Schools and hobby builders keep asking us for a complete drive corner for small robot cars and balancing robots: a geared motor with its wheel, something to bolt it on with, and feedback so the controller knows how far it has gone and which way. Today they piece it together from three sellers and half of it doesn't fit. Plan on 50,000 sets a year. It's a budget product, so cost matters a lot.

It runs on 6 V from a driver that gives 1.5 A at most. Each wheel carries up to 15 N. I want at least 0.3 m/s on a flat floor, 10 N of push at the tread in short bursts, and travel counted in steps of 0.5 mm or finer. Balancing robots reverse all the time, so nothing in the drive may work loose. It bolts under a flat deck with M3 screws, with the wheel outside the deck's edge. The deck's underside should sit no more than 60 mm off the floor, and apart from the tyre nothing of ours may hang lower than 5 mm above it. Two sets go back to back in a 230 mm wide robot, so 115 mm at most from the tyre's outer side to the back end, and 310 g at most. Use is mostly indoors, now and then a damp pavement, never rain.

People will swap pieces with what they own, so keep the usual 37 mm gearbox face: six M3 holes on a 31 mm circle, a 12 mm boss standing 6.5 mm out and 7 mm off centre, and a 6 mm shaft 15.5 mm beyond the boss, 5.4 mm across its flat. The wheel has to fit the 12 mm hobby hexagon. We're a small gearmotor maker: we don't make bare motors, and assembly is by hand at benches with small presses.

The designer's answer:

**Wheel size and ratio**

The gearbox hangs under the deck with its shaft on the deck side, so the axle sits 20 mm below the deck. Turned the other way it would sit 34 mm below, and with any wheel over 52 mm the deck would be more than 60 mm up. The bracket reaches 21 mm below the gearbox axis and the axle is 7 mm above that axis, so floor clearance is the wheel's radius less 28 mm. Five millimetres needs a 66 mm wheel. I take 69 mm, which leaves 1.5 mm for the tyre to squash.

At 69 mm, 0.3 m/s is 83 rpm and 10 N of push is 345 N mm. The bought motor is a 33 mm, 6 V type: 5,600 rpm free, 10.9 N mm and 1.2 A at stall. A ratio of 56.25 gives 99.6 rpm. Allowing 8% loss at each of four meshes, stall torque is 10.9 × 56.25 × 0.92⁴ = 440 N mm, or 12.8 N at the tread.

**Four stages in a 37 mm case**

Three stages would save a gear, but they don't fit. With module 0.5 and 12-tooth pinions in a 35.5 mm bore, the first wheel can have 29 teeth at most, because the motor pinion is central. The last can have 42, because its axis is 7 mm off centre. The middle one then gets 44. That makes 31:1 and only 7.6 N of push. A module of 0.4 would leave only 1.1 mm of metal between a pinion's roots and a 2 mm pin.

So I use four stages: 25/12, then 36/12 three times. The second gear runs on a short pin in line with the output shaft, and the first and third run on long pins at either side. Each stage lies 3.6 mm nearer the front, with 1.1 mm between neighbouring wheels. Pinions are shifted out by half a module, which leaves 1.6 mm round the bore, and wheels are shifted in to keep the centres.

The last mesh carries 440/9 = 49 N. At worst the teeth share about 3.1 mm of face, so that is about 90 MPa at the root (form factor 0.35), too much for acetal. Sintered steel suits the volume: teeth and bore come from one pressing, provided the gears are straight and have two levels at most. The running gears and output gear are hardened to 45 HRC. The motor pinion sees only 10.9/3 = 3.6 N and stays soft, so that its bore keeps its press fit on the motor shaft.

**A case that closes in full view**

A cast cup would hide the teeth while it is being closed by hand. Instead, the rear plate carries three posts, the front plate is screwed onto them with everything visible, and a plain steel sleeve then slides over from behind. The sleeve has a 0.75 mm wall and is pressed 0.07 mm tight on the front plate. Both plates are zinc die castings, which give posts, gear stops and bosses for free. Bearing seats and pin holes are machined afterwards. The price is accuracy: the long pins have 0.03 mm of play in the front plate, so their holes must lie within 0.04 mm zones in the rear plate and 0.02 mm in the front; at the limits the pins must still spring slightly to enter.

**Carrying an overhung wheel**

The wheel's middle is 28 mm in front of the gearbox face. One 6 mm bush with 0.03 mm of play would let the shaft tilt by 0.005 rad and spoil the last mesh. I put a second bush on an inner boss, so that the pair spans 14.9 mm and the tilt falls to 0.002 rad. The wheel's 15 N of weight and 12.8 N of push make 20 N together. At worst the inner bush takes 55 N from the wheel and 80 N from the gear, 135/(6 × 6) = 3.8 MPa, which oil-filled bronze carries at 100 rpm: 3.8 MPa × 0.031 m/s is 0.12 MPa m/s, and about 1.7 is allowed. Ball bearings would add cost for nothing.

The shaft is C45 steel. Its weakest section is the 5 mm clip groove: 20 N × 21.2 mm over 12.3 mm³ is 34 MPa in bending, with 18 MPa of torsion. Tripled for the groove's sharp corners, the bending is about 100 MPa, against some 250 MPa that C45 bears in endless turning. The output gear drives on a D seat, and the shaft's end is riveted into it to keep reversing from working it loose, which the test of reversals must prove. The flat bears about 150 MPa at stall.

**Wheel and hexagon**

A brass coupling turned from hexagon bar joins shaft and wheel. Two M2.5 set screws hold it, one of them on the flat, and an M4 screw pulls the wheel on. All screws have locking patches. The rim is moulded ABS; its hexagon bears about 5 MPa.

The tyre is hollow natural rubber over a foam ring, glued at the beads. A solid tyre would add about 18 g and a 3 mm bracket 23 g; together they would break the mass limit. For length, the hub is set deep in the rim and the plug enters the board sideways. A hub flush with the rim's edge costs 9.5 mm and an upright plug some 7 mm, and both together would pass 115 mm.

**Counting travel**

One turn of the wheel is 217 mm, so a sensor at the wheel would need 434 pulses a turn. On the motor's rear shaft, 11 pulses are enough: 11 × 56.25 = 619 a wheel turn. A 22-pole magnet disc passes two Hall latches at a 0.75 mm gap. They stand 90° apart, which is 2¾ pole pairs, so their signals lie a quarter cycle apart and show direction.

**Bracket**

An L of 2 mm mild steel, stamped, bent and powder coated, suits this volume. At the foot's first screw holes, 15 N × 37 mm over 22 mm³ is 25 MPa, against a yield of 235 MPa. Its slot takes the boss on either side, so a builder who wants a higher deck can turn the gearbox.

**Order of assembly**

The pinion goes on the motor shaft first, then the board is soldered to the motor's tabs and the disc pressed on. The rear plate, with its pins, passes over the 7.5 mm pinion through an 8 mm hole and is screwed to the motor. Grease, three gears and a spacer follow. The front plate gets its bushes, riveted shaft and gear, shim and clip, and is lowered onto pins and posts. After the sleeve come bracket, coupling and wheel.

**Check against the brief**

- Speed: met by calculation, 0.36 m/s free at 6 V and about 0.33 m/s against 1 N of drag.
- Push: to be tested. I expect 12.8 N; with poor lubrication I estimate 0.36 N m, which is 10.4 N. Stall is for bursts only. A robot stuck against a wall would hold it, though, with 6 × 1.2 = 7.2 W heating a motor can that children touch. Safe touch is missed there: before release the motor's circuit must get a self-resetting thermal cut-out, which adds cost and which the model printed below doesn't have. Its type, place and setting have to be worked out by test. It must open before the can is too hot to touch, yet let short bursts through, and add little resistance: 1 Ω on top of the motor's 6/1.2 = 5 Ω would take a sixth of the push.
- Current: met at stall, 1.2 A of the 1.5 A. Reversals stay open, as the code they need isn't in the model yet. A sudden reversal from full speed would draw nearly twice the stall current, so the code must first brake the motor by joining its two wires through the driver. It may apply reverse voltage only once the encoder shows less than a fifth of full speed, which would hold the peak to 1.2 × 1.2 = 1.44 A. That is close: stall current must be measured on a batch of motors, and the fifth lowered if any draws over 1.5/1.2 = 1.25 A. A builder's own code must do the same, or the 1.5 A is missed. The braking has to be tried on a balancing robot, as reversals get slower.
- Travel steps: met, 0.35 mm. On reversing, though, the play between the teeth alone hides about 0.46 mm at the tread from the encoder.
- 15 N a wheel: met on the stresses above. The gears run straight on their pins, so wear needs a life test.
- Nothing working loose: to be tested over many reversals.
- Deck height: met, 54.5 mm. Wheel outside the deck's edge: met, as the tyre starts 12.6 mm beyond the bracket's face and the deck can end between them.
- Floor clearance: 6.5 mm unloaded; the squash under 15 N is to be tested.
- Length: met, 101.4 mm. Mass: met, 280 g.
- Gearbox face, shaft and hexagon: met, though shim and clip take up the first 1.05 mm of shaft beyond the boss.
- Damp pavement: to be tested. Bracket screws, set screws and clip are stainless, but the encoder is bare and the shaft only oiled.
- Cost: not costed. Before release it must be worked out for 50,000 sets a year, and the buyer asked for a target price.

I accept some weak spots. The foot's holes lie over the gearbox and motor, where no screwdriver reaches from below, so the deck's screws come from above, into nuts held from the side. The pin holes' zones are tight for a jig and need gauging on every plate. The tread's ribs lie across the mould's pull and may tear, which the first shots will show. The mould seam brings the wheel to 69.2 mm, so a mudguard cut for 69 mm would rub.

design.py (build123d, millimetres) builds the pieces and their assembly, and ends with product, the parts list, where each made piece names the folder of its shop programs. Its other words: bodies: what moves as one, the first standing still; joins: how the copies of a body hold; joints: a tree, each at 0 in the pose drawn; couples: gears, screws, belts and cables; cables: drawn only; order: each copy with the way it comes from, and how far; show: about six seconds of the product at work; stands: false if it is held, hung or bolted down; mounted: what a wall, door or bench holds; set: formed after fitting; part_of: the larger machine; in_place: wound, tied or threaded where it sits; yearly: how many are made in a year; spec: the ratings, loads, sizes and flows of such a product; tolerances: datums, sizes and fits that matter, by piece.

FILE: design.py
"""Encoder gearmotor, 6 V and 56:1, with its bracket, hex coupling and wheel."""
from math import acos, atan2, cos, degrees, pi, radians, sin, sqrt, tan

from build123d import *

# Places are in the drive's frame: z runs from the gearbox's face toward the wheel, y points away from the foot.


def polar(r, angle):
    return Vector(r * cos(radians(angle)), r * sin(radians(angle)))


def bearing(way):
    return degrees(atan2(way.Y, way.X))


# Mounting face of the 37 mm gearbox class: six M3 on a 31 circle, a 12 boss 7 off centre
OFFSET, BOSS_D, BOSS_OUT, MOUNT_M = 7, 12, 6.5, 3
MOUNTS = [polar(31 / 2, angle) for angle in range(0, 360, 60)]

# Gearbox case: the front plate is screwed down on three posts, and a plain sleeve covers both plates
BOX_D, BOX_L, SLEEVE_BORE = 37, 26.5, 35.5
FLANGE_T, REAR_FACE_D, REAR_STEP, INDEX_D = 1, 34.3, 1.5, 1.6
SLEEVE_L = BOX_L - FLANGE_T
FRONT_T, REAR_T, REAR_D, DRAFT = 5, 3, SLEEVE_BORE - 0.15, 1
SPIGOT_D, SPIGOT_STOCK = SLEEVE_BORE + 0.07, 0.25  # the sleeve is pressed on the front plate
RECESS_D, RECESS_DEPTH, RECESS_LAND = 24, 2.5, 15  # crescent in the face
POSTS = [polar(14.8, 90 + angle) for angle in (0, 125, -125)]  # they fit the front plate one way only
POST_D, POST_M, POST_CLEAR, POST_SINK, POST_THREAD, POST_DRILLED = 4.8, 2, 2.2, 4.6, 6, 7.5
POST_SEAT_D, POST_SEAT_DEPTH = 4.3, 1.5  # each post bears on the floor of a seat in the front plate
POST_TOP = BOX_L - FRONT_T + POST_SEAT_DEPTH
MOTOR_SCREWS = [polar(17 / 2, angle) for angle in (45, 225)]  # two M2.5, 17 apart, in the 520 motor's face
MOTOR_M, MOTOR_CLEAR, MOTOR_SINK = 2.5, 2.9, 5.7

# Greased gear train of four stages: 25/12 x (36/12)^3 = 56.25
MODULE, PRESSURE_ANGLE, SHIFT, BACKLASH, TOPPING = 0.5, radians(20), 0.5, 0.08, 0.05
PINION, FIRST_WHEEL, WHEEL = 12, 25, 36  # the motor's pinion passes through the motor's seat
FACE, PINION_L, OUTPUT_FACE, LEVEL, END_PLAY = 2.5, 3.3, 3.5, 3.6, 0.2  # END_PLAY lies at each end of a gear
PIN_D, PIN_TIGHT, PIN_SLIP, PIN_LEAD_D, GEAR_BORE = 2, 1.98, 2.03, 3.2, 2.03  # oil-filled gears run straight on hardened pins
REAR_POSITION, FRONT_POSITION = 0.04, 0.02  # zones of the long pins' holes in the two plates, so that the pins enter the front plate
PIN_L, SHORT_PIN_L, PAD_D, PAD_H, SPACER_BORE = 22, 14, 4.2, 0.5, 2.1
RATIO, GEAR_L, SPACER_L = FIRST_WHEEL / PINION * (WHEEL / PINION) ** 3, 2 * LEVEL - END_PLAY, 2 * LEVEL
FIRST_CENTRES, CENTRES = MODULE * (PINION + FIRST_WHEEL) / 2, MODULE * (PINION + WHEEL) / 2
OUTPUT = polar(OFFSET, -90)  # the second gear runs on a short pin in line with the shaft
SPREAD = degrees(acos((FIRST_CENTRES**2 + OFFSET**2 - CENTRES**2) / (2 * FIRST_CENTRES * OFFSET)))
FIRST_PIN, THIRD_PIN = polar(FIRST_CENTRES, bearing(OUTPUT) + SPREAD), OUTPUT + polar(CENTRES, 120)
PADS = [(pin, PAD_H + k * LEVEL) for k, pin in enumerate((FIRST_PIN, OUTPUT, THIRD_PIN))]  # on the rear plate, under each gear
LEVELS = [REAR_T + PAD_H + END_PLAY - BOX_L + k * LEVEL for k in range(4)]  # rear face of each wheel
INSIDE_Z = LEVELS[-1] + LEVEL  # the front plate's pads and inner bush end here
GREASE_D, GREASE_T = 24, 3  # the charge of grease

# Output shaft: the 6 mm D shaft, 15.5 long and 5.4 across its flat
SHAFT_BORE, SHAFT_D, SHAFT_OUT, FLAT_L, FLAT_ACROSS, SHAFT_CHAMFER = 6, 5.97, 15.5, 12, 5.4, 0.3
SEAT_D, SEAT_FLAT, SEAT_PLAY = 5, 1.8, 0.03  # the output gear drives by a flat, so far from the axis
RIVET_D, RIVET_ROOT_D, RIVET_T = 6.4, 5.4, 0.6  # the shaft's end is riveted into a recess in the gear, which takes up SEAT_PLAY
SHAFT_L = BOSS_OUT + SHAFT_OUT - LEVELS[-1]
BUSH_SEAT, BUSH_D, BUSH_L, BUSH_PROUD = 9, 9.02, 6, 0.2  # oil-filled bushes ISO 2795, 6 x 9 x 6, in an H7 seat
BOSS_H, INNER_BOSS_D, INNER_BOSS_Z = BOSS_OUT - BUSH_PROUD, 13, INSIDE_Z + BUSH_PROUD  # the inner boss sets the bushes well apart
SHIM_D, SHIM_T, CLIP_D, CLIP_T, GROOVE_D, GROOVE_W = 12, 0.3, 11, 0.7, 5, 0.75  # DIN 988, picked from 0.1 to 0.5 to set the end play, and DIN 6799
CLIP_Z = BOSS_OUT + SHIM_T + 0.05

# Motor of the 520 size, and encoder
CAN_D, CAN_L, CAN_BAND, CAP_T, NOTCH_W = 33, 19.5, 4.5, 3.5, 4
MOTOR_SEAT, MOTOR_SHAFT_D, PINION_BORE, DISC_BORE = 8, 2, 1.98, 1.98  # the pinion's bore is H7, on a shaft ground to h6
PINION_Z = LEVELS[0] + FACE + END_PLAY  # the pinion's front face, flush with the shaft's end
TAB_W, TAB_T, TAB_L, TAB_SLOT = 3, 0.5, 5.6, (3.5, 1)
TABS = [polar(24 / 2, angle) for angle in (90, 270)]
BOARD_D, BOARD_FLATS, BOARD_T, BOARD_GAP, BOARD_HOLE = 32.5, 32, 1.6, 3, 4  # the hole takes a centring sleeve while the tabs are soldered
DISC_D, DISC_T, DISC_GAP, DISC_PROUD = 13.5, 5, 0.9, 0.5  # the ram has a pip of DISC_PROUD, which stops on the shaft's end
HALL_R, HALL_ANGLES, HALL_PITCH, HALL_HOLE = 8.5, (45, -45), 1.27, 0.75
RESISTOR_AT, CAPACITOR_X = (8.4, 1.5), (11.8, 13.6)
SOCKET_X, WAYS = -9.3, [2 * (2.5 - k) for k in range(6)]  # six ways of the 2.0 mm PH series: motor, supply, A, B, ground, motor
SOCKET_W, SOCKET_L, SOCKET_H, MOUTH_X, PLUG_W, PLUG_H, PLUG_IN, PLUG_OUT, CONTACT_Z = 16, 6, 5.5, -4.4, 13, 4, 4.5, 2.7, 2.7
CAP_Z = -BOX_L - CAN_L
BOARD_Z = CAP_Z - CAP_T - BOARD_GAP

# Bracket
SHEET, BEND_R, BRACKET_W, BRACKET_TOP, FOOT_DROP, FOOT_L, FOOT_CORNER = 2, 2, 40, 21, 25, 40.5, 3
SLOT_W, M3_CLEAR = 12.6, 3.4  # the slot takes the boss either way up
FOOT_HOLES = [(x, z) for x in (-15, 15) for z in (-9, -32)]

# Coupling, with the 12 mm hexagon of hobby wheels
HEX_SOCKET, HEX_AF, COUPLING_D, COUPLING_L, ROUND_L, CONE_L, COUPLING_CHAMFER = 12, 11.9, 11.5, 18, 10.3, 1.7, 0.4
HEX_END_D, HEX_END_L, MOUTH_LEAD = 11, 1, 0.4  # lead-ins of the hexagon and of the rim's socket
COUPLING_BORE_L, WHEEL_M, SET_M, SET_L, SET_Z, SET_ANGLES = 11.5, 4, 2.5, 3, 4.5, (-90, 30)

# Wheel, about its middle plane
WHEEL_Z, WHEEL_TURN, TREAD_TURN = 28, -10, 3
RIM_D, RIM_W, RIM_MOUTH_D, RIM_STEP_D, RIM_BORE, RIM_STEP = 52, 26, 48.4, 47.4, 46.8, 3.5
BEAD_SEAT_D, RIB_D, RIM_FLANGE_T, BEAD_W, RIB_T = 50, 51.6, 1.2, 2.6, 1
HUB_D, HUB_Z, HUB_ROOT_D, HUB_FLARE = 16, -3.5, 18.6, 3
SOCKET_DEPTH, WEB_T, HUB_RECESS_D, M4_CLEAR = 5, 2, 12.6, 4.5
SPOKE_Z, SPOKE_W, SPOKE_T, SPOKE_PAIRS, SPOKE_PITCH = 8, 2.6, 4.5, 5, 5.4
COUPLING_Z = WHEEL_Z + HUB_Z + SOCKET_DEPTH - COUPLING_L
TYRE_D, TYRE_W, CROWN_W, SHOULDER, SHOULDER_R = 69, 26.8, 5, (33.9, 12.4), 3.2
TREAD_DEPTH, SHOULDER_FLOOR_D, PITCHES, SIPE_W = 1.6, 62.6, 24, 0.9
SEAM_H, SEAM_W = 0.1, 0.3  # round the crown, where the mould parts
SIDEWALL = [(29, TYRE_W / 2), (27.8, 13.2), (27.5, 13.4), (27.2, 13), (26.9, 13.2), (26.6, 12.8), (RIM_D / 2, 12.7)]  # with two fine rings
TYRE_ROOM, BEAD_GRIP = [(26.5, 9.2), (28.5, 9.8), (30, 8.2), (30.8, 2.5)], 0.8  # the beads are stretched on and glued
LINER_D, LINER_W = 60, 16
# Tread blocks (round the tyre, across it): each stands a place round the pitch, and again turned half round
HOOK_AT, HOOK = 2, [(-1.45, -2), (1.45, -1.9), (1.45, 3.7), (5.9, 5.4), (5.7, 6.1), (3.6, 7.5), (-1.45, 6)]
HOOK_SIPES = [[(0, -0.4), (0, 4.9), (2.4, 5.65)]]
LUG_AT, LUG = 1.3, [(-3.6, 9), (-1.3, 7.8), (3.6, 9.2), (3.6, 15), (-3.6, 15)]
LUG_SIPES = [[(-2.1, 11.3), (-2.1, 9.9), (-1.1, 9.35), (2.1, 10.25), (2.1, 11.3)], [(0, 11.6), (0, 15)]]

WIRE_D, CORE_D, STRIPPED = 1.3, 0.5, 2.5
WIRES = {
    "#f1f1f5": [(-26.5, -59, 23), (-39.5, -54, 18.5), (-51.5, -58, 14), (-61, -66, 8.5), (-60, -67.5, 2), (-49, -68.5, 0.7), (-35.5, -64.5, 0.7), (-27.5, -54, 0.7), (-29.5, -45, 0.7), (-40, -42.5, 0.7), (-51, -43, 0.7)],
    "#14a58c": [(-27, -58, 21), (-39.5, -53, 16.5), (-51.5, -54.5, 12), (-59, -63.5, 6.5), (-59, -70, 2.5), (-49, -73, 0.7), (-34.5, -68, 1.5), (-24.5, -60, 4.5), (-27, -53.5, 5), (-41, -49, 3), (-59, -44.5, 0.7)],
    "#2a62ab": [(-27, -55, 19), (-38.5, -48, 14.5), (-53.5, -51.5, 10.5), (-65.5, -56.5, 6.5), (-63, -60.5, 5), (-50, -64, 4), (-37, -63.5, 2.5), (-26.5, -58.5, 5), (-29, -54.5, 7.5), (-40.5, -49.5, 7), (-49.5, -53.5, 6.5)],
    "#ecc62c": [(-27, -57, 19), (-39.5, -51.5, 14.5), (-50.5, -56.5, 11.5), (-59.5, -67.5, 9), (-59.5, -73.5, 4), (-49.5, -76, 1), (-34.5, -70.5, 1), (-24, -61.5, 4), (-25.5, -50, 3), (-41, -48.5, 1), (-52, -44, 5.5)],
    "#25262b": [(-27, -53, 16.5), (-39, -44.5, 12.5), (-51.5, -48.5, 8.5), (-63.5, -55.5, 4.5), (-62.5, -60, 2.5), (-49, -61.5, 2.5), (-35, -65.5, 5), (-26, -63, 7.5), (-29.5, -55, 6), (-41.5, -49.5, 5), (-52, -54, 4.5)],
    "#b01f32": [(-27, -52, 14.5), (-39.5, -46.5, 11), (-51.5, -49, 6.5), (-61.5, -54.5, 3), (-60.5, -60, 1), (-51.5, -62, 0.7), (-37, -58.5, 1.5), (-23.5, -53.5, 2.5), (-24.5, -47, 2.5), (-40, -42.5, 2.5), (-56, -43.5, 2.5)],
}

UP = (Align.CENTER, Align.CENTER, Align.MIN)
DOWN = (Align.CENTER, Align.CENTER, Align.MAX)


def drilled(d, depth):
    """A blind hole down from z = 0, with the drill's point."""
    with BuildPart() as hole:
        with BuildSketch(Plane.XZ):
            Polygon((0, 0), (0, -depth - 0.3 * d), (d / 2, -depth), (d / 2, 0), align=None)
        revolve(axis=Axis.Z)
    return hole.part


def ring(outside, bore, length):
    with BuildPart() as part:
        Cylinder(outside / 2, length, align=UP)
        Hole(bore / 2)
    return part.part


def teeth(count):
    """Involute spur outline with round roots and a tooth on +x. Pinions are shifted out; wheels are shifted in, thinned and topped."""
    shift, thinning, topping = (SHIFT, 0, 0) if count == PINION else (-SHIFT, BACKLASH, TOPPING)
    step, pitch = 360 / count, MODULE * count / 2
    base, root, tip = pitch * cos(PRESSURE_ANGLE), pitch + MODULE * (shift - 1.25), pitch + MODULE * (shift + 1) - topping
    thickness = MODULE * (pi / 2 + 2 * shift * tan(PRESSURE_ANGLE)) - thinning
    involute = lambda angle: tan(angle) - angle
    radii = [base + (tip - base) * share for share in (0, 0.1, 0.3, 0.6, 1)]
    flank = [(r, degrees(thickness / 2 / pitch + involute(PRESSURE_ANGLE) - involute(acos(min(base / r, 1))))) for r in radii]
    with BuildSketch() as outline:
        with BuildLine():
            for k in range(count):
                rise, fall = ([polar(r, k * step + side * half) for r, half in flank] for side in (-1, 1))
                Spline(rise)
                ThreePointArc(rise[-1], polar(tip, k * step), fall[-1])
                Spline(fall)
                ThreePointArc(fall[0], polar(root, (k + 0.5) * step), polar(base, (k + 1) * step - flank[0][1]))
        make_face()
    return outline.sketch


def gear(wheel, bore, face=FACE, length=0):
    """A spur gear; with a length, a pinion stands on it."""
    with BuildPart() as part:
        extrude(teeth(wheel), face, dir=(0, 0, 1))
        if length:
            extrude(teeth(PINION), length, dir=(0, 0, 1))
        Hole(bore / 2)
    return part.part


def make_motor_pinion():
    return gear(PINION, PINION_BORE, PINION_L)


def make_first_gear():
    return gear(FIRST_WHEEL, GEAR_BORE, length=GEAR_L)


def make_compound_gear():
    return gear(WHEEL, GEAR_BORE, length=GEAR_L)


def gear_seat(play=0):
    """The D section on which the output gear sits."""
    with BuildSketch() as seat:
        Circle((SEAT_D - play) / 2)
        split(bisect_by=Plane.XZ.offset(SEAT_FLAT - play / 2), keep=Keep.BOTTOM)
    return seat.sketch


def rivet_head():
    with BuildPart() as head:
        Cone(RIVET_D / 2, RIVET_ROOT_D / 2, RIVET_T, align=UP)
    return head.part


def make_output_gear():
    with BuildPart() as wheel:
        extrude(teeth(WHEEL), OUTPUT_FACE, dir=(0, 0, 1))
        extrude(gear_seat(), OUTPUT_FACE, mode=Mode.SUBTRACT)
        add(rivet_head(), mode=Mode.SUBTRACT)
    return wheel.part


def make_spacer():
    return ring(PAD_D, SPACER_BORE, SPACER_L)


def make_output_shaft():
    with BuildPart() as shaft:
        add(rivet_head())
        extrude(gear_seat(), OUTPUT_FACE)
        with Locations((0, 0, OUTPUT_FACE)):
            Cylinder(SHAFT_D / 2, SHAFT_L - OUTPUT_FACE, align=UP)
        chamfer(shaft.edges().sort_by(Axis.Z)[-1], SHAFT_CHAMFER)
        with Locations((0, 0, CLIP_Z - LEVELS[-1])):
            add(ring(SHAFT_BORE, GROOVE_D, GROOVE_W), mode=Mode.SUBTRACT)
        with Locations((0, SHAFT_D / 2 - FLAT_ACROSS, SHAFT_L)):
            Box(SHAFT_D, SHAFT_D, FLAT_L, align=(Align.CENTER, Align.MAX, Align.MAX), mode=Mode.SUBTRACT)
    return shaft.part


def make_sleeve():
    return ring(BOX_D, SLEEVE_BORE, SLEEVE_L)


def rear_casting():
    with BuildPart() as plate:
        Cylinder(REAR_FACE_D / 2, REAR_STEP, align=UP)
        with Locations((0, REAR_FACE_D / 2 - INDEX_D / 4)):
            Cylinder(INDEX_D / 2, REAR_STEP, align=UP, mode=Mode.SUBTRACT)  # marks the side opposite the shaft
        with Locations((0, 0, REAR_STEP)):
            Cylinder(REAR_D / 2, REAR_T - REAR_STEP, align=UP)
        split(bisect_by=Plane.YZ.offset(REAR_D / 2 - 0.15), keep=Keep.BOTTOM)  # keeps the gate's scar clear of the sleeve
        inside = Plane.XY.offset(REAR_T)
        for place, d, height in [(post, POST_D, POST_TOP - REAR_T) for post in POSTS] + [(pin, PAD_D, pad) for pin, pad in PADS]:
            with BuildSketch(inside):
                with Locations(place):
                    Circle(d / 2)
            extrude(amount=height, taper=DRAFT)
        with Locations(inside), Locations(MOTOR_SCREWS):
            CounterSinkHole(MOTOR_CLEAR / 2, MOTOR_SINK / 2, counter_sink_angle=90)
        Hole(MOTOR_SEAT / 2 - 0.4)  # cored small, for the reamer
    return plate.part


def make_rear_plate():
    with BuildPart() as plate:
        add(rear_casting())
        Hole(MOTOR_SEAT / 2)
        with Locations(FIRST_PIN, OUTPUT, THIRD_PIN):
            Hole(PIN_TIGHT / 2)
        with Locations((0, 0, POST_TOP)), Locations(POSTS):
            Hole(POST_M / 2, POST_THREAD)
            add(drilled(0.8 * POST_M, POST_DRILLED), mode=Mode.SUBTRACT)
    return plate.part


def front_casting():
    with BuildPart() as plate:
        Cylinder(BOX_D / 2, FLANGE_T, align=DOWN)
        Cylinder(SPIGOT_D / 2 + SPIGOT_STOCK, FRONT_T, align=DOWN)
        chamfer(plate.edges().sort_by(Axis.Z)[0], 2 * SPIGOT_STOCK, 2, reference=plate.faces().sort_by(Axis.Z)[0])  # leads the sleeve on
        for place, d, end in ((FIRST_PIN, PAD_D, INSIDE_Z), (THIRD_PIN, PAD_D, INSIDE_Z), (OUTPUT, INNER_BOSS_D, INNER_BOSS_Z)):
            with BuildSketch(Plane.XY.offset(-FRONT_T)):
                with Locations(place):
                    Circle(d / 2)
            extrude(amount=FRONT_T + end, taper=DRAFT)
        fillet([root.edge() for root in plate.faces().filter_by(Plane.XY).sort_by(SortBy.AREA)[-2].inner_wires()], 0.4)
        with Locations((0, 0, INSIDE_Z)), Locations(FIRST_PIN, THIRD_PIN):
            Cone(PIN_LEAD_D / 2, PIN_LEAD_D / 4, PIN_LEAD_D / 4, align=UP, mode=Mode.SUBTRACT)  # leads the pin in
        with Locations((0, 0, -FRONT_T)), Locations(POSTS):
            Cone(POST_SEAT_D / 2 + 0.1, POST_SEAT_D / 2, POST_SEAT_DEPTH, align=UP, mode=Mode.SUBTRACT)
        with BuildSketch():
            with Locations(OUTPUT):
                Circle(BOSS_D / 2)
        extrude(amount=BOSS_H, taper=DRAFT)
        for depth in (0, RECESS_DEPTH):
            with BuildSketch(Plane.XY.offset(-depth)) as crescent:
                lean = depth * tan(radians(5 * DRAFT))
                Circle(RECESS_D / 2 - lean)
                with Locations(OUTPUT):
                    Circle(RECESS_LAND / 2 + lean, mode=Mode.SUBTRACT)
                fillet([v for v in crescent.vertices() if v.Y < OUTPUT.Y], 1.2 - lean)
        loft(ruled=True, mode=Mode.SUBTRACT)
        fillet(plate.edges().filter_by_position(Axis.Z, -RECESS_DEPTH - 0.1, -RECESS_DEPTH + 0.1), 0.5)
        with Locations(POSTS):
            CounterSinkHole(POST_CLEAR / 2, POST_SINK / 2, counter_sink_angle=90)
        with Locations((0, 0, INNER_BOSS_Z)), Locations(OUTPUT):
            Cone(BUSH_SEAT / 2 - 0.75, BUSH_SEAT / 2 - 0.3, BOSS_H - INNER_BOSS_Z, align=UP, mode=Mode.SUBTRACT)  # cored small, for the reamer
    return plate.part


def make_front_plate():
    with BuildPart() as plate:
        add(front_casting())
        for places, d in (([OUTPUT], BUSH_SEAT), ([FIRST_PIN, THIRD_PIN], PIN_SLIP), (MOUNTS, MOUNT_M)):
            with Locations(places):
                Hole(d / 2)
        with Locations((0, 0, -FRONT_T)):
            add(ring(BOX_D + 1, SPIGOT_D, FRONT_T - FLANGE_T), mode=Mode.SUBTRACT)
    return plate.part


def make_bracket():
    with BuildPart() as bracket:
        with BuildSketch(Plane.YZ) as section:
            Polygon((BRACKET_TOP, 0), (BRACKET_TOP, SHEET), (-FOOT_DROP - SHEET, SHEET), (-FOOT_DROP - SHEET, -FOOT_L), (-FOOT_DROP, -FOOT_L), (-FOOT_DROP, 0), align=None)
            fillet(section.vertices().sort_by_distance((-FOOT_DROP, 0))[0], BEND_R)
            fillet(section.vertices().sort_by_distance((-FOOT_DROP - SHEET, SHEET))[0], BEND_R + SHEET)
        extrude(amount=BRACKET_W / 2, both=True)
        fillet(bracket.edges().filter_by(Axis.Y).group_by(Axis.Z)[0], FOOT_CORNER)
        with BuildSketch():
            with Locations((0, BRACKET_TOP - BRACKET_W / 2)):
                Rectangle(BRACKET_W, BRACKET_W / 2, align=(Align.CENTER, Align.MIN))
                Circle(BRACKET_W / 2, mode=Mode.SUBTRACT)
            SlotCenterToCenter(2 * OFFSET, SLOT_W, rotation=90)
            with Locations(MOUNTS):
                Circle(M3_CLEAR / 2)
        extrude(amount=SHEET, mode=Mode.SUBTRACT)
        with BuildSketch(Plane.XZ.offset(FOOT_DROP)):
            with Locations(FOOT_HOLES):
                Circle(M3_CLEAR / 2)
        extrude(amount=SHEET, mode=Mode.SUBTRACT)
    return bracket.part

def make_coupling():
    r, corner, c = COUPLING_D / 2, HEX_AF / sqrt(3), COUPLING_CHAMFER
    with BuildPart() as coupling:
        with BuildSketch(Plane.XZ):
            Polygon((0, 0), (r - c, 0), (r, c), (r, ROUND_L), (corner, ROUND_L + CONE_L), (corner, COUPLING_L - HEX_END_L), (HEX_END_D / 2, COUPLING_L), (0, COUPLING_L), align=None)
        revolve(axis=Axis.Z)
        with BuildSketch():
            RegularPolygon(HEX_AF / 2, 6, major_radius=False, rotation=30)
        extrude(amount=COUPLING_L, mode=Mode.INTERSECT)
        add(drilled(SHAFT_BORE, COUPLING_BORE_L), rotation=(180, 0, 0), mode=Mode.SUBTRACT)
        Hole(WHEEL_M / 2)
        with Locations((0, 0, SET_Z)), Locations([Rot(0, 0, angle) * Rot(0, 90, 0) for angle in SET_ANGLES]):
            Cylinder(SET_M / 2, COUPLING_D, align=UP, mode=Mode.SUBTRACT)
    return coupling.part

def make_rim():
    edge = RIM_W / 2
    flange, rib = edge - RIM_FLANGE_T, edge - RIM_FLANGE_T - BEAD_W
    side = [(RIM_STEP_D / 2, edge - RIM_STEP), (RIM_MOUTH_D / 2, edge), (RIM_D / 2, edge), (RIM_D / 2, flange), (BEAD_SEAT_D / 2, flange),
            (BEAD_SEAT_D / 2, rib), (RIB_D / 2, rib), (RIB_D / 2, rib - RIB_T), (BEAD_SEAT_D / 2, rib - RIB_T)]
    barrel = [(RIM_BORE / 2, RIM_STEP - edge), *[(r, -z) for r, z in side], *side[:0:-1], (RIM_BORE / 2 - 0.4, SPOKE_Z)]
    floor = HUB_Z + SOCKET_DEPTH + WEB_T
    hub = [(M4_CLEAR / 2, HUB_Z), (HUB_D / 2, HUB_Z), (HUB_D / 2 + 0.3, SPOKE_Z - HUB_FLARE), (HUB_ROOT_D / 2, SPOKE_Z), (HUB_ROOT_D / 2 - 0.3, edge),
           (HUB_RECESS_D / 2 + 1, edge), (HUB_RECESS_D / 2 + 0.8, SPOKE_Z), (HUB_RECESS_D / 2, floor), (M4_CLEAR / 2, floor)]
    with BuildPart() as rim:
        with BuildSketch(Plane.XZ):
            Polygon(*barrel, align=None)
            Polygon(*hub, align=None)
        revolve(axis=Axis.Z)
        mouth = HEX_SOCKET / 2 + SOCKET_DEPTH * tan(radians(0.5))
        for r, depth, taper in ((mouth, SOCKET_DEPTH, 0.5), (mouth + MOUTH_LEAD, 2 * MOUTH_LEAD, 45)):
            with BuildSketch(Plane.XY.offset(HUB_Z)):
                RegularPolygon(r, 6, major_radius=False, rotation=30)
            extrude(amount=depth, taper=taper, mode=Mode.SUBTRACT)
        start, end = HUB_D / 2 - 0.5, BEAD_SEAT_D / 2 - 0.4
        with BuildSketch(Plane.XY.offset(SPOKE_Z)):
            with PolarLocations((start + end) / 2, SPOKE_PAIRS, start_angle=90 - WHEEL_TURN), GridLocations(0, SPOKE_PITCH, 1, 2):
                Rectangle(end - start, SPOKE_W)
        extrude(amount=SPOKE_T, taper=3 * DRAFT)
    return rim.part


def tread_block(at, outline, sipes):
    """One block with its sipes, standing out from under the tread's floor."""
    with BuildPart() as block:
        with BuildSketch(Plane.YZ.offset(SHOULDER_FLOOR_D / 2 - 1)):
            Polygon(*outline, align=None)
            for sipe in sipes:
                for a, b in zip(sipe, sipe[1:]):
                    SlotArc(Edge.make_line(a, b), SIPE_W, mode=Mode.SUBTRACT)
        extrude(amount=6)
    return Rot(0, 0, degrees(2 * at / TYRE_D)) * block.part


def both_sides(half):
    """A section about the wheel's middle plane, from the points of one half."""
    return [*half, *[(r, -z) for r, z in reversed(half)]]


def crown(r):
    """The middle of the tread at that radius, from the seam outward."""
    return [(r + SEAM_H, SEAM_W / 4), (r, SEAM_W / 2), (r, CROWN_W / 2)]


def tread_grooves():
    """What lies between the blocks, over one pitch."""
    side = TYRE_W / 2 + 0.5
    blocks = [tread_block(HOOK_AT, HOOK, HOOK_SIPES), tread_block(LUG_AT, LUG, LUG_SIPES)]
    with BuildPart() as grooves:
        with BuildSketch(Plane.XZ):
            Polygon(*both_sides([*crown(TYRE_D / 2 - TREAD_DEPTH), (SHOULDER_FLOOR_D / 2, side), (TYRE_D / 2 + 1, side)]), align=None)
        revolve(axis=Axis.Z, revolution_arc=360 / PITCHES)
        with PolarLocations(0, 3, start_angle=-180 / PITCHES, angular_range=3 * 360 / PITCHES):
            add(blocks + [Rot(180, 0, 0) * block for block in blocks], mode=Mode.SUBTRACT)
    return grooves.part


def tyre_pitch():
    seat, bead = (BEAD_SEAT_D - BEAD_GRIP) / 2, RIM_W / 2 - RIM_FLANGE_T
    half = [*crown(TYRE_D / 2), SHOULDER, *SIDEWALL, (RIM_D / 2, bead), (seat, bead), (seat, bead - BEAD_W), *TYRE_ROOM]
    with BuildPart() as pitch:
        with BuildSketch(Plane.XZ) as section:
            Polygon(*both_sides(half), align=None)
            fillet([section.vertices().sort_by_distance(corner)[0] for corner in both_sides([SHOULDER])], SHOULDER_R)
        revolve(axis=Axis.Z, revolution_arc=360 / PITCHES)
        add(tread_grooves(), mode=Mode.SUBTRACT)
    return pitch.part


def make_tyre():
    with BuildPart() as tyre:
        with PolarLocations(0, PITCHES):
            add(tyre_pitch())
    return tyre.part


def make_liner():
    return ring(LINER_D, BEAD_SEAT_D, LINER_W)


def make_board():
    with BuildPart() as board:
        with BuildSketch():
            Circle(BOARD_D / 2)
            Rectangle(BOARD_FLATS, BOARD_FLATS, mode=Mode.INTERSECT)  # where it breaks out of its panel
            Circle(BOARD_HOLE / 2, mode=Mode.SUBTRACT)
            with Locations(TABS):
                SlotOverall(*TAB_SLOT, mode=Mode.SUBTRACT)
            with Locations([Rot(0, 0, angle) * Pos(HALL_R, k * HALL_PITCH) for angle in HALL_ANGLES for k in (-1, 0, 1)]):
                Circle(HALL_HOLE / 2, mode=Mode.SUBTRACT)
        extrude(amount=BOARD_T)
    return board.part


# Bought parts


def make_motor_can():
    with BuildPart() as can:
        Cylinder(CAN_D / 2, CAN_L - CAN_BAND, align=DOWN)
        fillet(can.edges().sort_by(Axis.Z)[-1], 0.8)
        with Locations((0, 0, CAN_BAND - CAN_L)):
            Cylinder(CAN_D / 2 - 0.1, CAN_BAND, align=DOWN)
        Cylinder(MOTOR_SEAT / 2 - 0.02, 2, align=UP)
        Hole(MOTOR_SHAFT_D / 2 + 0.03)
        with Locations(MOTOR_SCREWS):
            Hole(MOTOR_M / 2, 4)
        with Locations((0, 0, -CAN_L)), PolarLocations(CAN_D / 2, 4, start_angle=45):
            Box(0.8, 2, 2.4, mode=Mode.SUBTRACT)  # staked over the cap
    return can.part


def make_motor_cap():
    with BuildPart() as cap:
        Cylinder(CAN_D / 2 - 0.1, CAP_T, align=UP)
        fillet(cap.edges().sort_by(Axis.Z)[-1], 0.4)
        with PolarLocations(CAN_D / 2, 4, start_angle=45):
            Box(2.4, NOTCH_W, CAP_T, align=UP, mode=Mode.SUBTRACT)
        Cylinder(4.5, CAP_T + BOARD_GAP, align=UP)  # bearing boss, on which the board lies
        Hole(MOTOR_SHAFT_D / 2 + 0.03)
    return cap.part


def make_motor_tab():
    with BuildPart() as tab:
        Box(TAB_W, TAB_T, TAB_L, align=UP)
    return tab.part


def make_motor_shaft():
    with BuildPart() as shaft:
        Cylinder(MOTOR_SHAFT_D / 2, PINION_Z - BOARD_Z + BOARD_T + DISC_GAP + DISC_T - DISC_PROUD, align=DOWN)
        chamfer(shaft.edges().filter_by(GeomType.CIRCLE), 0.15)
    return shaft.part


def make_magnet_disc():
    with BuildPart() as disc:
        add(ring(DISC_D, DISC_BORE, DISC_T))
        fillet(disc.edges().filter_by(GeomType.CIRCLE).group_by(SortBy.RADIUS)[-1], 0.3)
    return disc.part


def make_grease():
    """The charge as it is laid in the case, before the gears spread it."""
    with BuildPart() as grease:
        with BuildSketch():
            Circle(GREASE_D / 2)
            for place, count in ((Vector(), PINION), (FIRST_PIN, FIRST_WHEEL)):
                with Locations(place):
                    Circle(MODULE * (count / 2 + 2), mode=Mode.SUBTRACT)
            with Locations(OUTPUT, THIRD_PIN):
                Circle(PAD_D / 2, mode=Mode.SUBTRACT)
        extrude(amount=GREASE_T)
    return grease.part


def make_hall_latch():
    """TO-92S package on three leads; its face looks to -x."""
    with BuildPart() as latch:
        with BuildSketch(Plane.XY.offset(1.4)):
            Polygon((0.55, -2), (0.55, 2), (-0.2, 2), (-1, 1.25), (-1, -1.25), (-0.2, -2), align=None)
        extrude(amount=3)
        with Locations((0, 0, 1.4)), GridLocations(0, HALL_PITCH, 1, 3):
            Box(0.4, 0.4, 1.4 + BOARD_T + 1, align=DOWN)
    return latch.part


def make_solder_bead():
    with BuildPart() as bead:
        with BuildSketch():
            Ellipse(2.3, 1.5)
        with BuildSketch(Plane.XY.offset(1.4)):
            Ellipse(1.8, 0.7)
        loft()
        Box(TAB_W, TAB_T, TAB_L - BOARD_GAP - BOARD_T, align=UP, mode=Mode.SUBTRACT)
    return bead.part


def make_socket():
    """Side-entry header; its mouth looks to -x."""
    front = (Align.MIN, Align.CENTER, Align.MIN)
    with BuildPart() as socket:
        with Locations((MOUTH_X, 0)):
            Box(SOCKET_L, SOCKET_W - 1, SOCKET_H, align=front)
        with BuildSketch(Plane.XZ.offset(-SOCKET_W / 2)):
            with Locations((MOUTH_X, 0)):
                Polygon((3, 0), (7.6, 0), (7.6, 2.6), (SOCKET_L, 3.6), (SOCKET_L - 0.4, 3.6), (SOCKET_L - 0.4, 2.8), (0.8, 2.8), (0.8, 2.2), (3, 2.2), align=None)
        extrude(amount=0.5)  # side wing, which holds the anchor
        with Locations((MOUTH_X + 1.6, PLUG_W / 2 - 0.7, SOCKET_H - 0.3)):
            Box(4, 0.8, 0.3, align=front, mode=Mode.SUBTRACT)
        with Locations((MOUTH_X, SOCKET_W / 2, 3.2)):
            Box(1.8, 3, 0.8, align=front, mode=Mode.SUBTRACT)  # slit in the mouth's side
        with Locations((MOUTH_X, SOCKET_W / 2, SOCKET_H - 0.4)):
            Box(0.8, 3, 0.4, align=front, mode=Mode.SUBTRACT)
        split(bisect_by=Plane.XZ, keep=Keep.BOTTOM)
        mirror(about=Plane.XZ)
        with Locations((MOUTH_X, 0, CONTACT_Z - PLUG_H / 2)):
            Box(PLUG_IN, PLUG_W, PLUG_H, align=front, mode=Mode.SUBTRACT)
        with Locations([(0, y) for y in WAYS]):
            add(make_socket_pin(), mode=Mode.SUBTRACT)
    return socket.part


def make_socket_pin():
    back, top = MOUTH_X + SOCKET_L, CONTACT_Z + 0.25
    with BuildPart() as pin:
        with BuildSketch(Plane.XZ):
            Polygon((-3, top), (-3, top - 0.5), (back, top - 0.5), (back, 0), (4.2, 0), (4.2, 0.3), (back + 0.3, 0.3), (back + 0.3, top), align=None)
        extrude(amount=0.25, both=True)
    return pin.part


def make_socket_anchor():
    with BuildPart() as anchor:
        Box(2.8, 0.4, 2.2, align=UP)
    return anchor.part


def make_plug():
    """Crimp housing; z = 0 is the middle of its ways, x = 0 the socket's mouth."""
    with BuildPart() as plug:
        with Locations((-PLUG_OUT, 0)):
            Box(PLUG_OUT + PLUG_IN, PLUG_W + 0.06, PLUG_H + 0.06, align=(Align.MIN, Align.CENTER, Align.CENTER))
            Box(0.8, PLUG_W + 1.6, PLUG_H + 0.6, align=(Align.MIN, Align.CENTER, Align.CENTER))
            with Locations([(0, y) for y in WAYS]):
                Box(3, 1.5, 1.8, mode=Mode.SUBTRACT)
        with Locations([(PLUG_IN, y) for y in WAYS]):
            Box(7, 0.5, 0.5, mode=Mode.SUBTRACT)
    return plug.part


def pan_screw(d, length, head_d, head_h, collar_d=0):
    with BuildPart() as screw:
        Cylinder(head_d / 2, head_h, align=UP)
        fillet(screw.edges().sort_by(Axis.Z)[-1], head_h / 2)
        if collar_d:
            Cylinder(collar_d / 2, d / 4, align=UP)
        Cylinder(d / 2, length, align=DOWN)
        with Locations((0, 0, head_h)), PolarLocations(0, 2, angular_range=180):
            Box(d, d / 4, head_h * 0.7, align=DOWN, mode=Mode.SUBTRACT)
    return screw.part


def socket_screw(d, length, key, head_d=0):
    """A countersunk screw, or without a head a set screw."""
    with BuildPart() as screw:
        Cylinder(d / 2, length, align=DOWN)
        chamfer(screw.edges().sort_by(Axis.Z)[0], d / 9)
        if head_d:
            Cone(d / 2, head_d / 2, (head_d - d) / 2, align=DOWN)
        with BuildSketch():
            RegularPolygon(key / 2, 6, major_radius=False)
        extrude(amount=-0.4 * d, mode=Mode.SUBTRACT)
    return screw.part


def dowel(length):
    with BuildPart() as pin:
        Cylinder(PIN_D / 2, length, align=UP)
        chamfer(pin.edges().filter_by(GeomType.CIRCLE), 0.2)
    return pin.part


def make_bush():
    with BuildPart() as bush:
        add(ring(BUSH_D, SHAFT_BORE, BUSH_L))
        chamfer(bush.edges().filter_by(GeomType.CIRCLE), 0.25)
    return bush.part


def make_clip():
    with BuildPart() as clip:
        add(ring(CLIP_D, GROOVE_D, CLIP_T))
        Box(CLIP_D, 0.82 * GROOVE_D, CLIP_T, align=(Align.MIN, Align.CENTER, Align.MIN), mode=Mode.SUBTRACT)
    return clip.part


def meshed(driven, count, place):
    """Where a pinion stands at a place, turned to mesh with the wheel of so many teeth that it drives."""
    way = bearing(place - driven.position)
    return Pos(place) * Rot(0, 0, way + 180 + 180 / PINION - (driven.orientation.Z - way) * count / PINION)


CONTACT = (34, 10.5)
TILT = atan2(OFFSET + CONTACT[0] - FOOT_DROP - SHEET, WHEEL_Z - CONTACT[1] + FOOT_L)
DRIVE = Pos(0, 0, (FOOT_DROP + SHEET) * cos(TILT) + FOOT_L * sin(TILT)) * Rot(degrees(TILT) - 90, 0, 180)
FLIP = Rot(0, 180, 0)
REAR = DRIVE * Pos(0, 0, -BOX_L)
AXLE = DRIVE * Pos(OUTPUT) * Rot(0, 0, WHEEL_TURN)
BOARD = DRIVE * Pos(0, 0, BOARD_Z) * FLIP
PARTS = BOARD * Pos(0, 0, BOARD_T)
SOCKET = PARTS * Pos(SOCKET_X, 0)
PLUG = SOCKET * Pos(MOUTH_X, 0, CONTACT_Z)

if __name__ == "__main__":
    gears = [Pos(OUTPUT) * Rot(0, 0, WHEEL_TURN)]
    for count, place in ((WHEEL, THIRD_PIN), (WHEEL, OUTPUT), (WHEEL, FIRST_PIN), (FIRST_WHEEL, Vector())):
        gears.insert(0, meshed(gears[0], count, place))
    gears = [DRIVE * Pos(0, 0, z) * place for z, place in zip([PINION_Z - PINION_L, *LEVELS], gears)]
    compound, bush, pin = make_compound_gear(), make_bush(), dowel(PIN_L)
    set_places = zip(SET_ANGLES, (FLAT_ACROSS - SHAFT_D / 2, SHAFT_D / 2))
    assembly = Compound(children=[
        DRIVE * make_bracket(),  # Bracket-1
        *[DRIVE * Pos(0, 0, SHEET) * Pos(p) * pan_screw(MOUNT_M, 6, 5.6, 2.4) for p in MOUNTS],  # Bracket screw
        DRIVE * make_front_plate(),  # Front plate-1
        *[DRIVE * Pos(p) * socket_screw(POST_M, 8, 1.3, 4.48) for p in POSTS],  # Case screw
        REAR * make_sleeve(),  # Sleeve-1
        REAR * make_rear_plate(),  # Rear plate-1
        *[REAR * Pos(0, 0, REAR_T) * Pos(p) * socket_screw(MOTOR_M, 6, 1.5, 5.6) for p in MOTOR_SCREWS],  # Motor screw
        *[REAR * Pos(p) * pin for p in (FIRST_PIN, THIRD_PIN)],  # Gear pin
        REAR * Pos(OUTPUT) * dowel(SHORT_PIN_L),  # Short pin-1
        REAR * Pos(0, 0, REAR_T) * make_grease(),  # Grease-1
        gears[0] * make_motor_pinion(),  # Motor pinion-1
        gears[1] * make_first_gear(),  # First gear-1
        *[place * compound for place in gears[2:4]],  # Compound gear
        gears[4] * make_output_gear(),  # Output gear-1
        DRIVE * Pos(0, 0, INSIDE_Z - SPACER_L) * Pos(FIRST_PIN) * make_spacer(),  # Spacer-1
        AXLE * Pos(0, 0, BOSS_OUT - BUSH_L) * bush,  # Bush-1
        AXLE * Pos(0, 0, INSIDE_Z) * bush,  # Bush-2
        AXLE * Pos(0, 0, LEVELS[-1]) * make_output_shaft(),  # Output shaft-1
        AXLE * Pos(0, 0, BOSS_OUT) * ring(SHIM_D, SHAFT_BORE + 0.1, SHIM_T),  # Shim-1
        AXLE * Pos(0, 0, CLIP_Z) * make_clip(),  # Clip-1
        AXLE * Pos(0, 0, COUPLING_Z) * make_coupling(),  # Coupling-1
        *[AXLE * Pos(0, 0, COUPLING_Z + SET_Z) * Pos(polar(r + SET_L, a)) * Rot(0, 0, a) * Rot(0, 90, 0) * socket_screw(SET_M, SET_L, 1.3) for a, r in set_places],  # Set screw
        AXLE * Pos(0, 0, WHEEL_Z) * make_rim(),  # Rim-1
        AXLE * Pos(0, 0, WHEEL_Z - LINER_W / 2) * make_liner(),  # Liner-1
        AXLE * Pos(0, 0, WHEEL_Z) * Rot(0, 0, TREAD_TURN) * make_tyre(),  # Tyre-1
        AXLE * Pos(0, 0, COUPLING_Z + COUPLING_L + WEB_T) * pan_screw(WHEEL_M, 8, 7.5, 3.1, 10),  # Wheel screw-1
        REAR * make_motor_can(),  # Motor can-1
        DRIVE * Pos(0, 0, CAP_Z) * FLIP * make_motor_cap(),  # Motor cap-1
        *[BOARD * Pos(0, 0, -BOARD_GAP) * Pos(p) * make_motor_tab() for p in TABS],  # Motor tab
        DRIVE * Pos(0, 0, PINION_Z) * make_motor_shaft(),  # Motor shaft-1
        BOARD * make_board(),  # Encoder board-1
        *[PARTS * Pos(p) * make_solder_bead() for p in TABS],  # Solder bead
        *[PARTS * Rot(0, 0, a) * Pos(HALL_R, 0) * make_hall_latch() for a in HALL_ANGLES],  # Hall latch
        PARTS * Pos(0, 0, DISC_GAP) * make_magnet_disc(),  # Magnet disc-1
        SOCKET * make_socket(),  # Socket-1
        *[SOCKET * Pos(0, y) * make_socket_pin() for y in WAYS],  # Socket pin
        *[SOCKET * Pos(MOUTH_X + 1.5, way * (SOCKET_W / 2 - 0.3)) * make_socket_anchor() for way in (1, -1)],  # Socket anchor
        PLUG * make_plug(),  # Plug-1
    ])


def point(frame, *place):
    return list((frame * Pos(*place)).position)


def copies(name, count):
    return [f"{name}-{k + 1}" for k in range(count)]


def wire(colour, way, run):
    """One wire of the lead, from its crimp in the plug to its tinned end."""
    points = [Vector(point(PLUG, 1.5 - PLUG_OUT, way)), *map(Vector, run)]
    ways = [Vector(-1, 0, 0), *[(b - a).normalized() for a, b in zip(points, points[2:] + points[-1:])]]
    through = [["frame", list(p), list(d)] for p, d in zip(points, ways)]
    core = [through[-1], ["frame", list(points[-1] + ways[-1] * STRIPPED), list(ways[-1])]]
    return [{"d": WIRE_D, "finish": f"{colour} plastic", "through": through}, {"d": CORE_D, "finish": "tin", "through": core}]


def hinge(name, place):
    return {"name": name, "type": "hinge", "on": "frame", "moves": name, "at": point(DRIVE, place), "axis": FORWARD}


def pin_holes(z, d, position):
    return [{"at": [pin.X, pin.Y, z], "d": d, "size": "H7", "position": position} for pin in (FIRST_PIN, THIRD_PIN)]


def put(names, way, travel):
    return [{"put": names if isinstance(names, list) else [names], "from": way, "travel": travel}]


FORWARD, BACK, LEFT = list(DRIVE.z_axis.direction), list(-DRIVE.z_axis.direction), [-1, 0, 0]
MOTOR = "DC motor 520, 6 V 2.7 W, 5600 rpm, 1.2 A at stall, with rear shaft"
HEADER = "PH 2.0 header, 6 ways, side entry, surface mount"
product = {
    "name": "Encoder gearmotor with bracket, coupling and wheel",
    "yearly": 50000,
    "pieces": {
        "Bracket": {"folder": "bracket", "material": "mild steel S235", "finish": "#2a2a2d paint"},
        "Front plate": {"folder": "front_plate", "material": "zinc", "finish": "zinc"},
        "Rear plate": {"folder": "rear_plate", "material": "zinc", "finish": "zinc"},
        "Sleeve": {"folder": "sleeve", "material": "mild steel S235", "finish": "zinc steel"},
        "Motor pinion": {"folder": "motor_pinion", "material": "sintered steel", "finish": "steel"},
        "First gear": {"folder": "first_gear", "material": "sintered steel", "finish": "steel"},
        "Compound gear": {"folder": "compound_gear", "material": "sintered steel", "finish": "steel"},

        "Output gear": {"folder": "output_gear", "material": "sintered steel", "finish": "steel"},
        "Spacer": {"folder": "spacer", "material": "brass C360", "finish": "brass"},
        "Output shaft": {"folder": "output_shaft", "material": "steel C45", "finish": "steel", "set": True},
        "Coupling": {"folder": "coupling", "material": "brass C360", "finish": "brass"},
        "Rim": {"folder": "rim", "material": "ABS", "finish": "#1a86dc chrome"},  # vacuum metallised under blue lacquer
        "Tyre": {"folder": "tyre", "material": "rubber NR", "finish": "black rubber"},
        "Liner": {"folder": "liner", "material": "foam", "finish": "dark grey foam"},
        "Encoder board": {"folder": "encoder_board", "material": "FR4", "finish": "black plastic"},
        "Bracket screw": {"bought": "ISO7045 M3x6 A2 with locking patch", "material": "stainless steel 304", "finish": "stainless"},
        "Case screw": {"bought": "ISO10642 M2x8 with locking patch"},
        "Motor screw": {"bought": "ISO10642 M2.5x6 with locking patch"},
        "Set screw": {"bought": "ISO4026 M2.5x3 A2 with locking patch", "material": "stainless steel 304", "finish": "stainless"},

        "Wheel screw": {"bought": "pan head screw with collar DIN 967 M4x8, with locking patch", "material": "steel", "finish": "zinc steel",
                        "threads": [{"male": True, "d": WHEEL_M, "pitch": 0.7, "from": [0, 0, 0], "to": [0, 0, -8]}]},
        "Gear pin": {"bought": "hardened dowel pin ISO 8734, 2 x 22", "material": "hardened steel", "finish": "steel"},
        "Short pin": {"bought": "hardened dowel pin ISO 8734, 2 x 14", "material": "hardened steel", "finish": "steel"},
        "Bush": {"bought": "oil-impregnated sintered bronze bush ISO 2795, 6 x 9 x 6", "material": "sintered bronze", "finish": "bronze"},
        "Clip": {"bought": "DIN6799 5", "material": "stainless spring steel 301", "finish": "stainless"},
        "Shim": {"bought": "shim ring DIN 988 6 x 12 x 0.3", "material": "spring steel", "finish": "steel"},
        "Grease": {"bought": "low-friction lithium grease with PTFE, NLGI 1", "material": "grease", "finish": "#e6dcb4 plastic", "grams": 0.8},
        "Motor can": {"bought": MOTOR, "material": "steel", "finish": "zinc steel", "grams": 58,
                      "threads": [{"male": False, "d": MOTOR_M, "pitch": 0.45, "from": [p.X, p.Y, 0], "to": [p.X, p.Y, -4]} for p in MOTOR_SCREWS]},
        "Motor cap": {"bought": MOTOR, "material": "PA6", "finish": "black plastic", "grams": 4},
        "Motor tab": {"bought": MOTOR, "material": "brass", "finish": "brass"},
        "Motor shaft": {"bought": MOTOR, "material": "hardened steel", "finish": "steel"},
        "Magnet disc": {"bought": "encoder magnet disc 13.5 x 5, bore 2: 22-pole ferrite ring on a nylon hub", "material": "PA6", "finish": "#2e2e31 plastic", "grams": 2.5},
        "Hall latch": {"bought": "Hall latch SS460S, TO-92S, 3 to 24 V", "material": "epoxy", "finish": "black plastic", "grams": 0.1},
        "Solder bead": {"bought": "solder SnAgCu", "material": "tin", "finish": "tin", "grams": 0.05},
        "Socket": {"bought": HEADER, "material": "PA6", "finish": "#eadfcd plastic"},
        "Socket pin": {"bought": HEADER, "material": "brass", "finish": "tin"},
        "Socket anchor": {"bought": HEADER, "material": "brass", "finish": "tin"},
        "Plug": {"bought": "PH 2.0 plug, 6 ways, on a 150 mm lead", "material": "PA6", "finish": "white plastic"},
    },
    "bodies": {
        "frame": ["Bracket-1"],
        "motor": ["Motor shaft-1", "Motor pinion-1", "Magnet disc-1"],
        "first gear": ["First gear-1"],
        "second gear": ["Compound gear-1"],
        "third gear": ["Compound gear-2"],
        "wheel": ["Output gear-1", "Output shaft-1", "Clip-1", "Coupling-1", *copies("Set screw", 2), "Rim-1", "Liner-1", "Tyre-1", "Wheel screw-1"],
    },
    "joins": [
        *[[name, "Rear plate-1", "press"] for name in (*copies("Gear pin", 2), "Short pin-1")],
        *[[name, "Front plate-1", "press"] for name in copies("Bush", 2)],
        ["Motor pinion-1", "Motor shaft-1", "press"],
        ["Magnet disc-1", "Motor shaft-1", "press"],
        ["Sleeve-1", "Front plate-1", "press"],
        ["Output shaft-1", "Output gear-1", "stake"],
        ["Clip-1", "Output shaft-1", "snap"],
        ["Tyre-1", "Rim-1", "glue"],
        *[[name, "Encoder board-1", "solder"] for name in (*copies("Motor tab", 2), *copies("Solder bead", 2), *copies("Hall latch", 2), *copies("Socket pin", 6), *copies("Socket anchor", 2))],
        ["Plug-1", "Socket-1", "press"],  # held by its contacts and a small catch, and pulls out by hand
    ],
    "joints": [hinge("motor", Vector()), hinge("first gear", FIRST_PIN), hinge("second gear", OUTPUT), hinge("third gear", THIRD_PIN), hinge("wheel", OUTPUT)],
    "couples": [
        {"follows": "first gear", "drive": "motor", "ratio": -PINION / FIRST_WHEEL, "between": ["First gear-1", "Motor pinion-1"]},
        {"follows": "second gear", "drive": "first gear", "ratio": -PINION / WHEEL, "between": ["Compound gear-1", "First gear-1"]},
        {"follows": "third gear", "drive": "second gear", "ratio": -PINION / WHEEL, "between": ["Compound gear-2", "Compound gear-1"]},
        {"follows": "wheel", "drive": "third gear", "ratio": -PINION / WHEEL, "between": ["Output gear-1", "Compound gear-2"]},
    ],
    "cables": [cable for way, (colour, run) in zip(WAYS, WIRES.items()) for cable in wire(colour, way, run)],
    "order": [
        {"put": ["Motor can-1", "Motor cap-1", *copies("Motor tab", 2), "Motor shaft-1"]},
        *put("Motor pinion-1", FORWARD, 10),  # the shaft's rear end stands on an anvil
        {"group": "encoder", "steps": [
            {"put": ["Encoder board-1"]}, *put(["Socket-1", *copies("Socket pin", 6), *copies("Socket anchor", 2)], BACK, 10), *put(copies("Hall latch", 2), BACK, 10)]},
        *put("@encoder", BACK, 15),
        {"put": copies("Solder bead", 2), "in_place": "poured"},  # melted on with an iron
        *put("Magnet disc-1", BACK, 12),  # the shaft's front end stands on an anvil
        {"group": "gear carrier", "steps": [{"put": ["Rear plate-1"]}, *put([*copies("Gear pin", 2), "Short pin-1"], FORWARD, 30)]},
        *put("@gear carrier", FORWARD, 15),
        *put(copies("Motor screw", 2), FORWARD, 35),
        *put("Grease-1", FORWARD, 30),  # from a nozzle; pins and teeth get their share as the gears go on
        *[step for name in ("First gear-1", *copies("Compound gear", 2), "Spacer-1") for step in put(name, FORWARD, 30)],
        {"group": "output", "steps": [
            {"put": ["Front plate-1"]}, *put("Bush-1", FORWARD, 10), *put("Bush-2", BACK, 10),
            {"group": "shaft", "steps": [{"put": ["Output gear-1"]}, *put("Output shaft-1", FORWARD, 10)]},
            *put("@shaft", BACK, 35), *put("Shim-1", FORWARD, 20), *put("Clip-1", list(-AXLE.x_axis.direction), 25)]},
        *put("@output", FORWARD, 20),  # pins, teeth and posts are in full view
        *put(copies("Case screw", 3), FORWARD, 20),
        *put("Sleeve-1", BACK, 65),  # over the motor, with the front plate on an anvil
        *put("Bracket-1", FORWARD, 70),
        *put(copies("Bracket screw", 6), FORWARD, 30),
        *put("Coupling-1", FORWARD, 20),
        *[step for name, angle in zip(copies("Set screw", 2), SET_ANGLES) for step in put(name, list((AXLE * Rot(0, 0, angle)).x_axis.direction), 12)],
        {"group": "road wheel", "steps": [{"put": ["Rim-1"]}, *put("Liner-1", FORWARD, 30), *put("Tyre-1", FORWARD, 35)]},
        *put("@road wheel", FORWARD, 25),
        *put("Wheel screw-1", FORWARD, 25),
        *put("Plug-1", LEFT, 12),
    ],
    "show": [{"move": {"motor": 360 * RATIO}, "seconds": 4, "steady": True}, {"move": {"motor": 180 * RATIO}, "seconds": 2, "steady": True}],
    "tolerances": {
        "Rear plate": {"features": pin_holes(REAR_T / 2, PIN_TIGHT, REAR_POSITION)},
        "Front plate": {"features": [*pin_holes(-FRONT_T, PIN_SLIP, FRONT_POSITION), {"at": [0, 0, -FRONT_T / 2], "d": SPIGOT_D, "size": "js8"}]},
    },
    "stands": False,
    "mounted": ["Bracket-1"],
    "part_of": "robot car",
    "spec": {"volts": 6, "watts": 2.7, "grams": 280, "mates": [["Front plate-1", "PCD 31"]],
             "loads": [{"joint": "wheel", "newton_metres": 0.44}, {"on": "Tyre-1", "newtons": 15, "way": list(-DRIVE.y_axis.direction), "at": point(DRIVE, 0, TYRE_D / 2 - OFFSET, WHEEL_Z)}],
             "work": [{"drive": "motor", "by": "motor", "out": "wheel", "travel": 360 / RATIO, "newtons": 440, "rated": 10.9}]},  # the greatest torques of wheel and motor, at stall
}
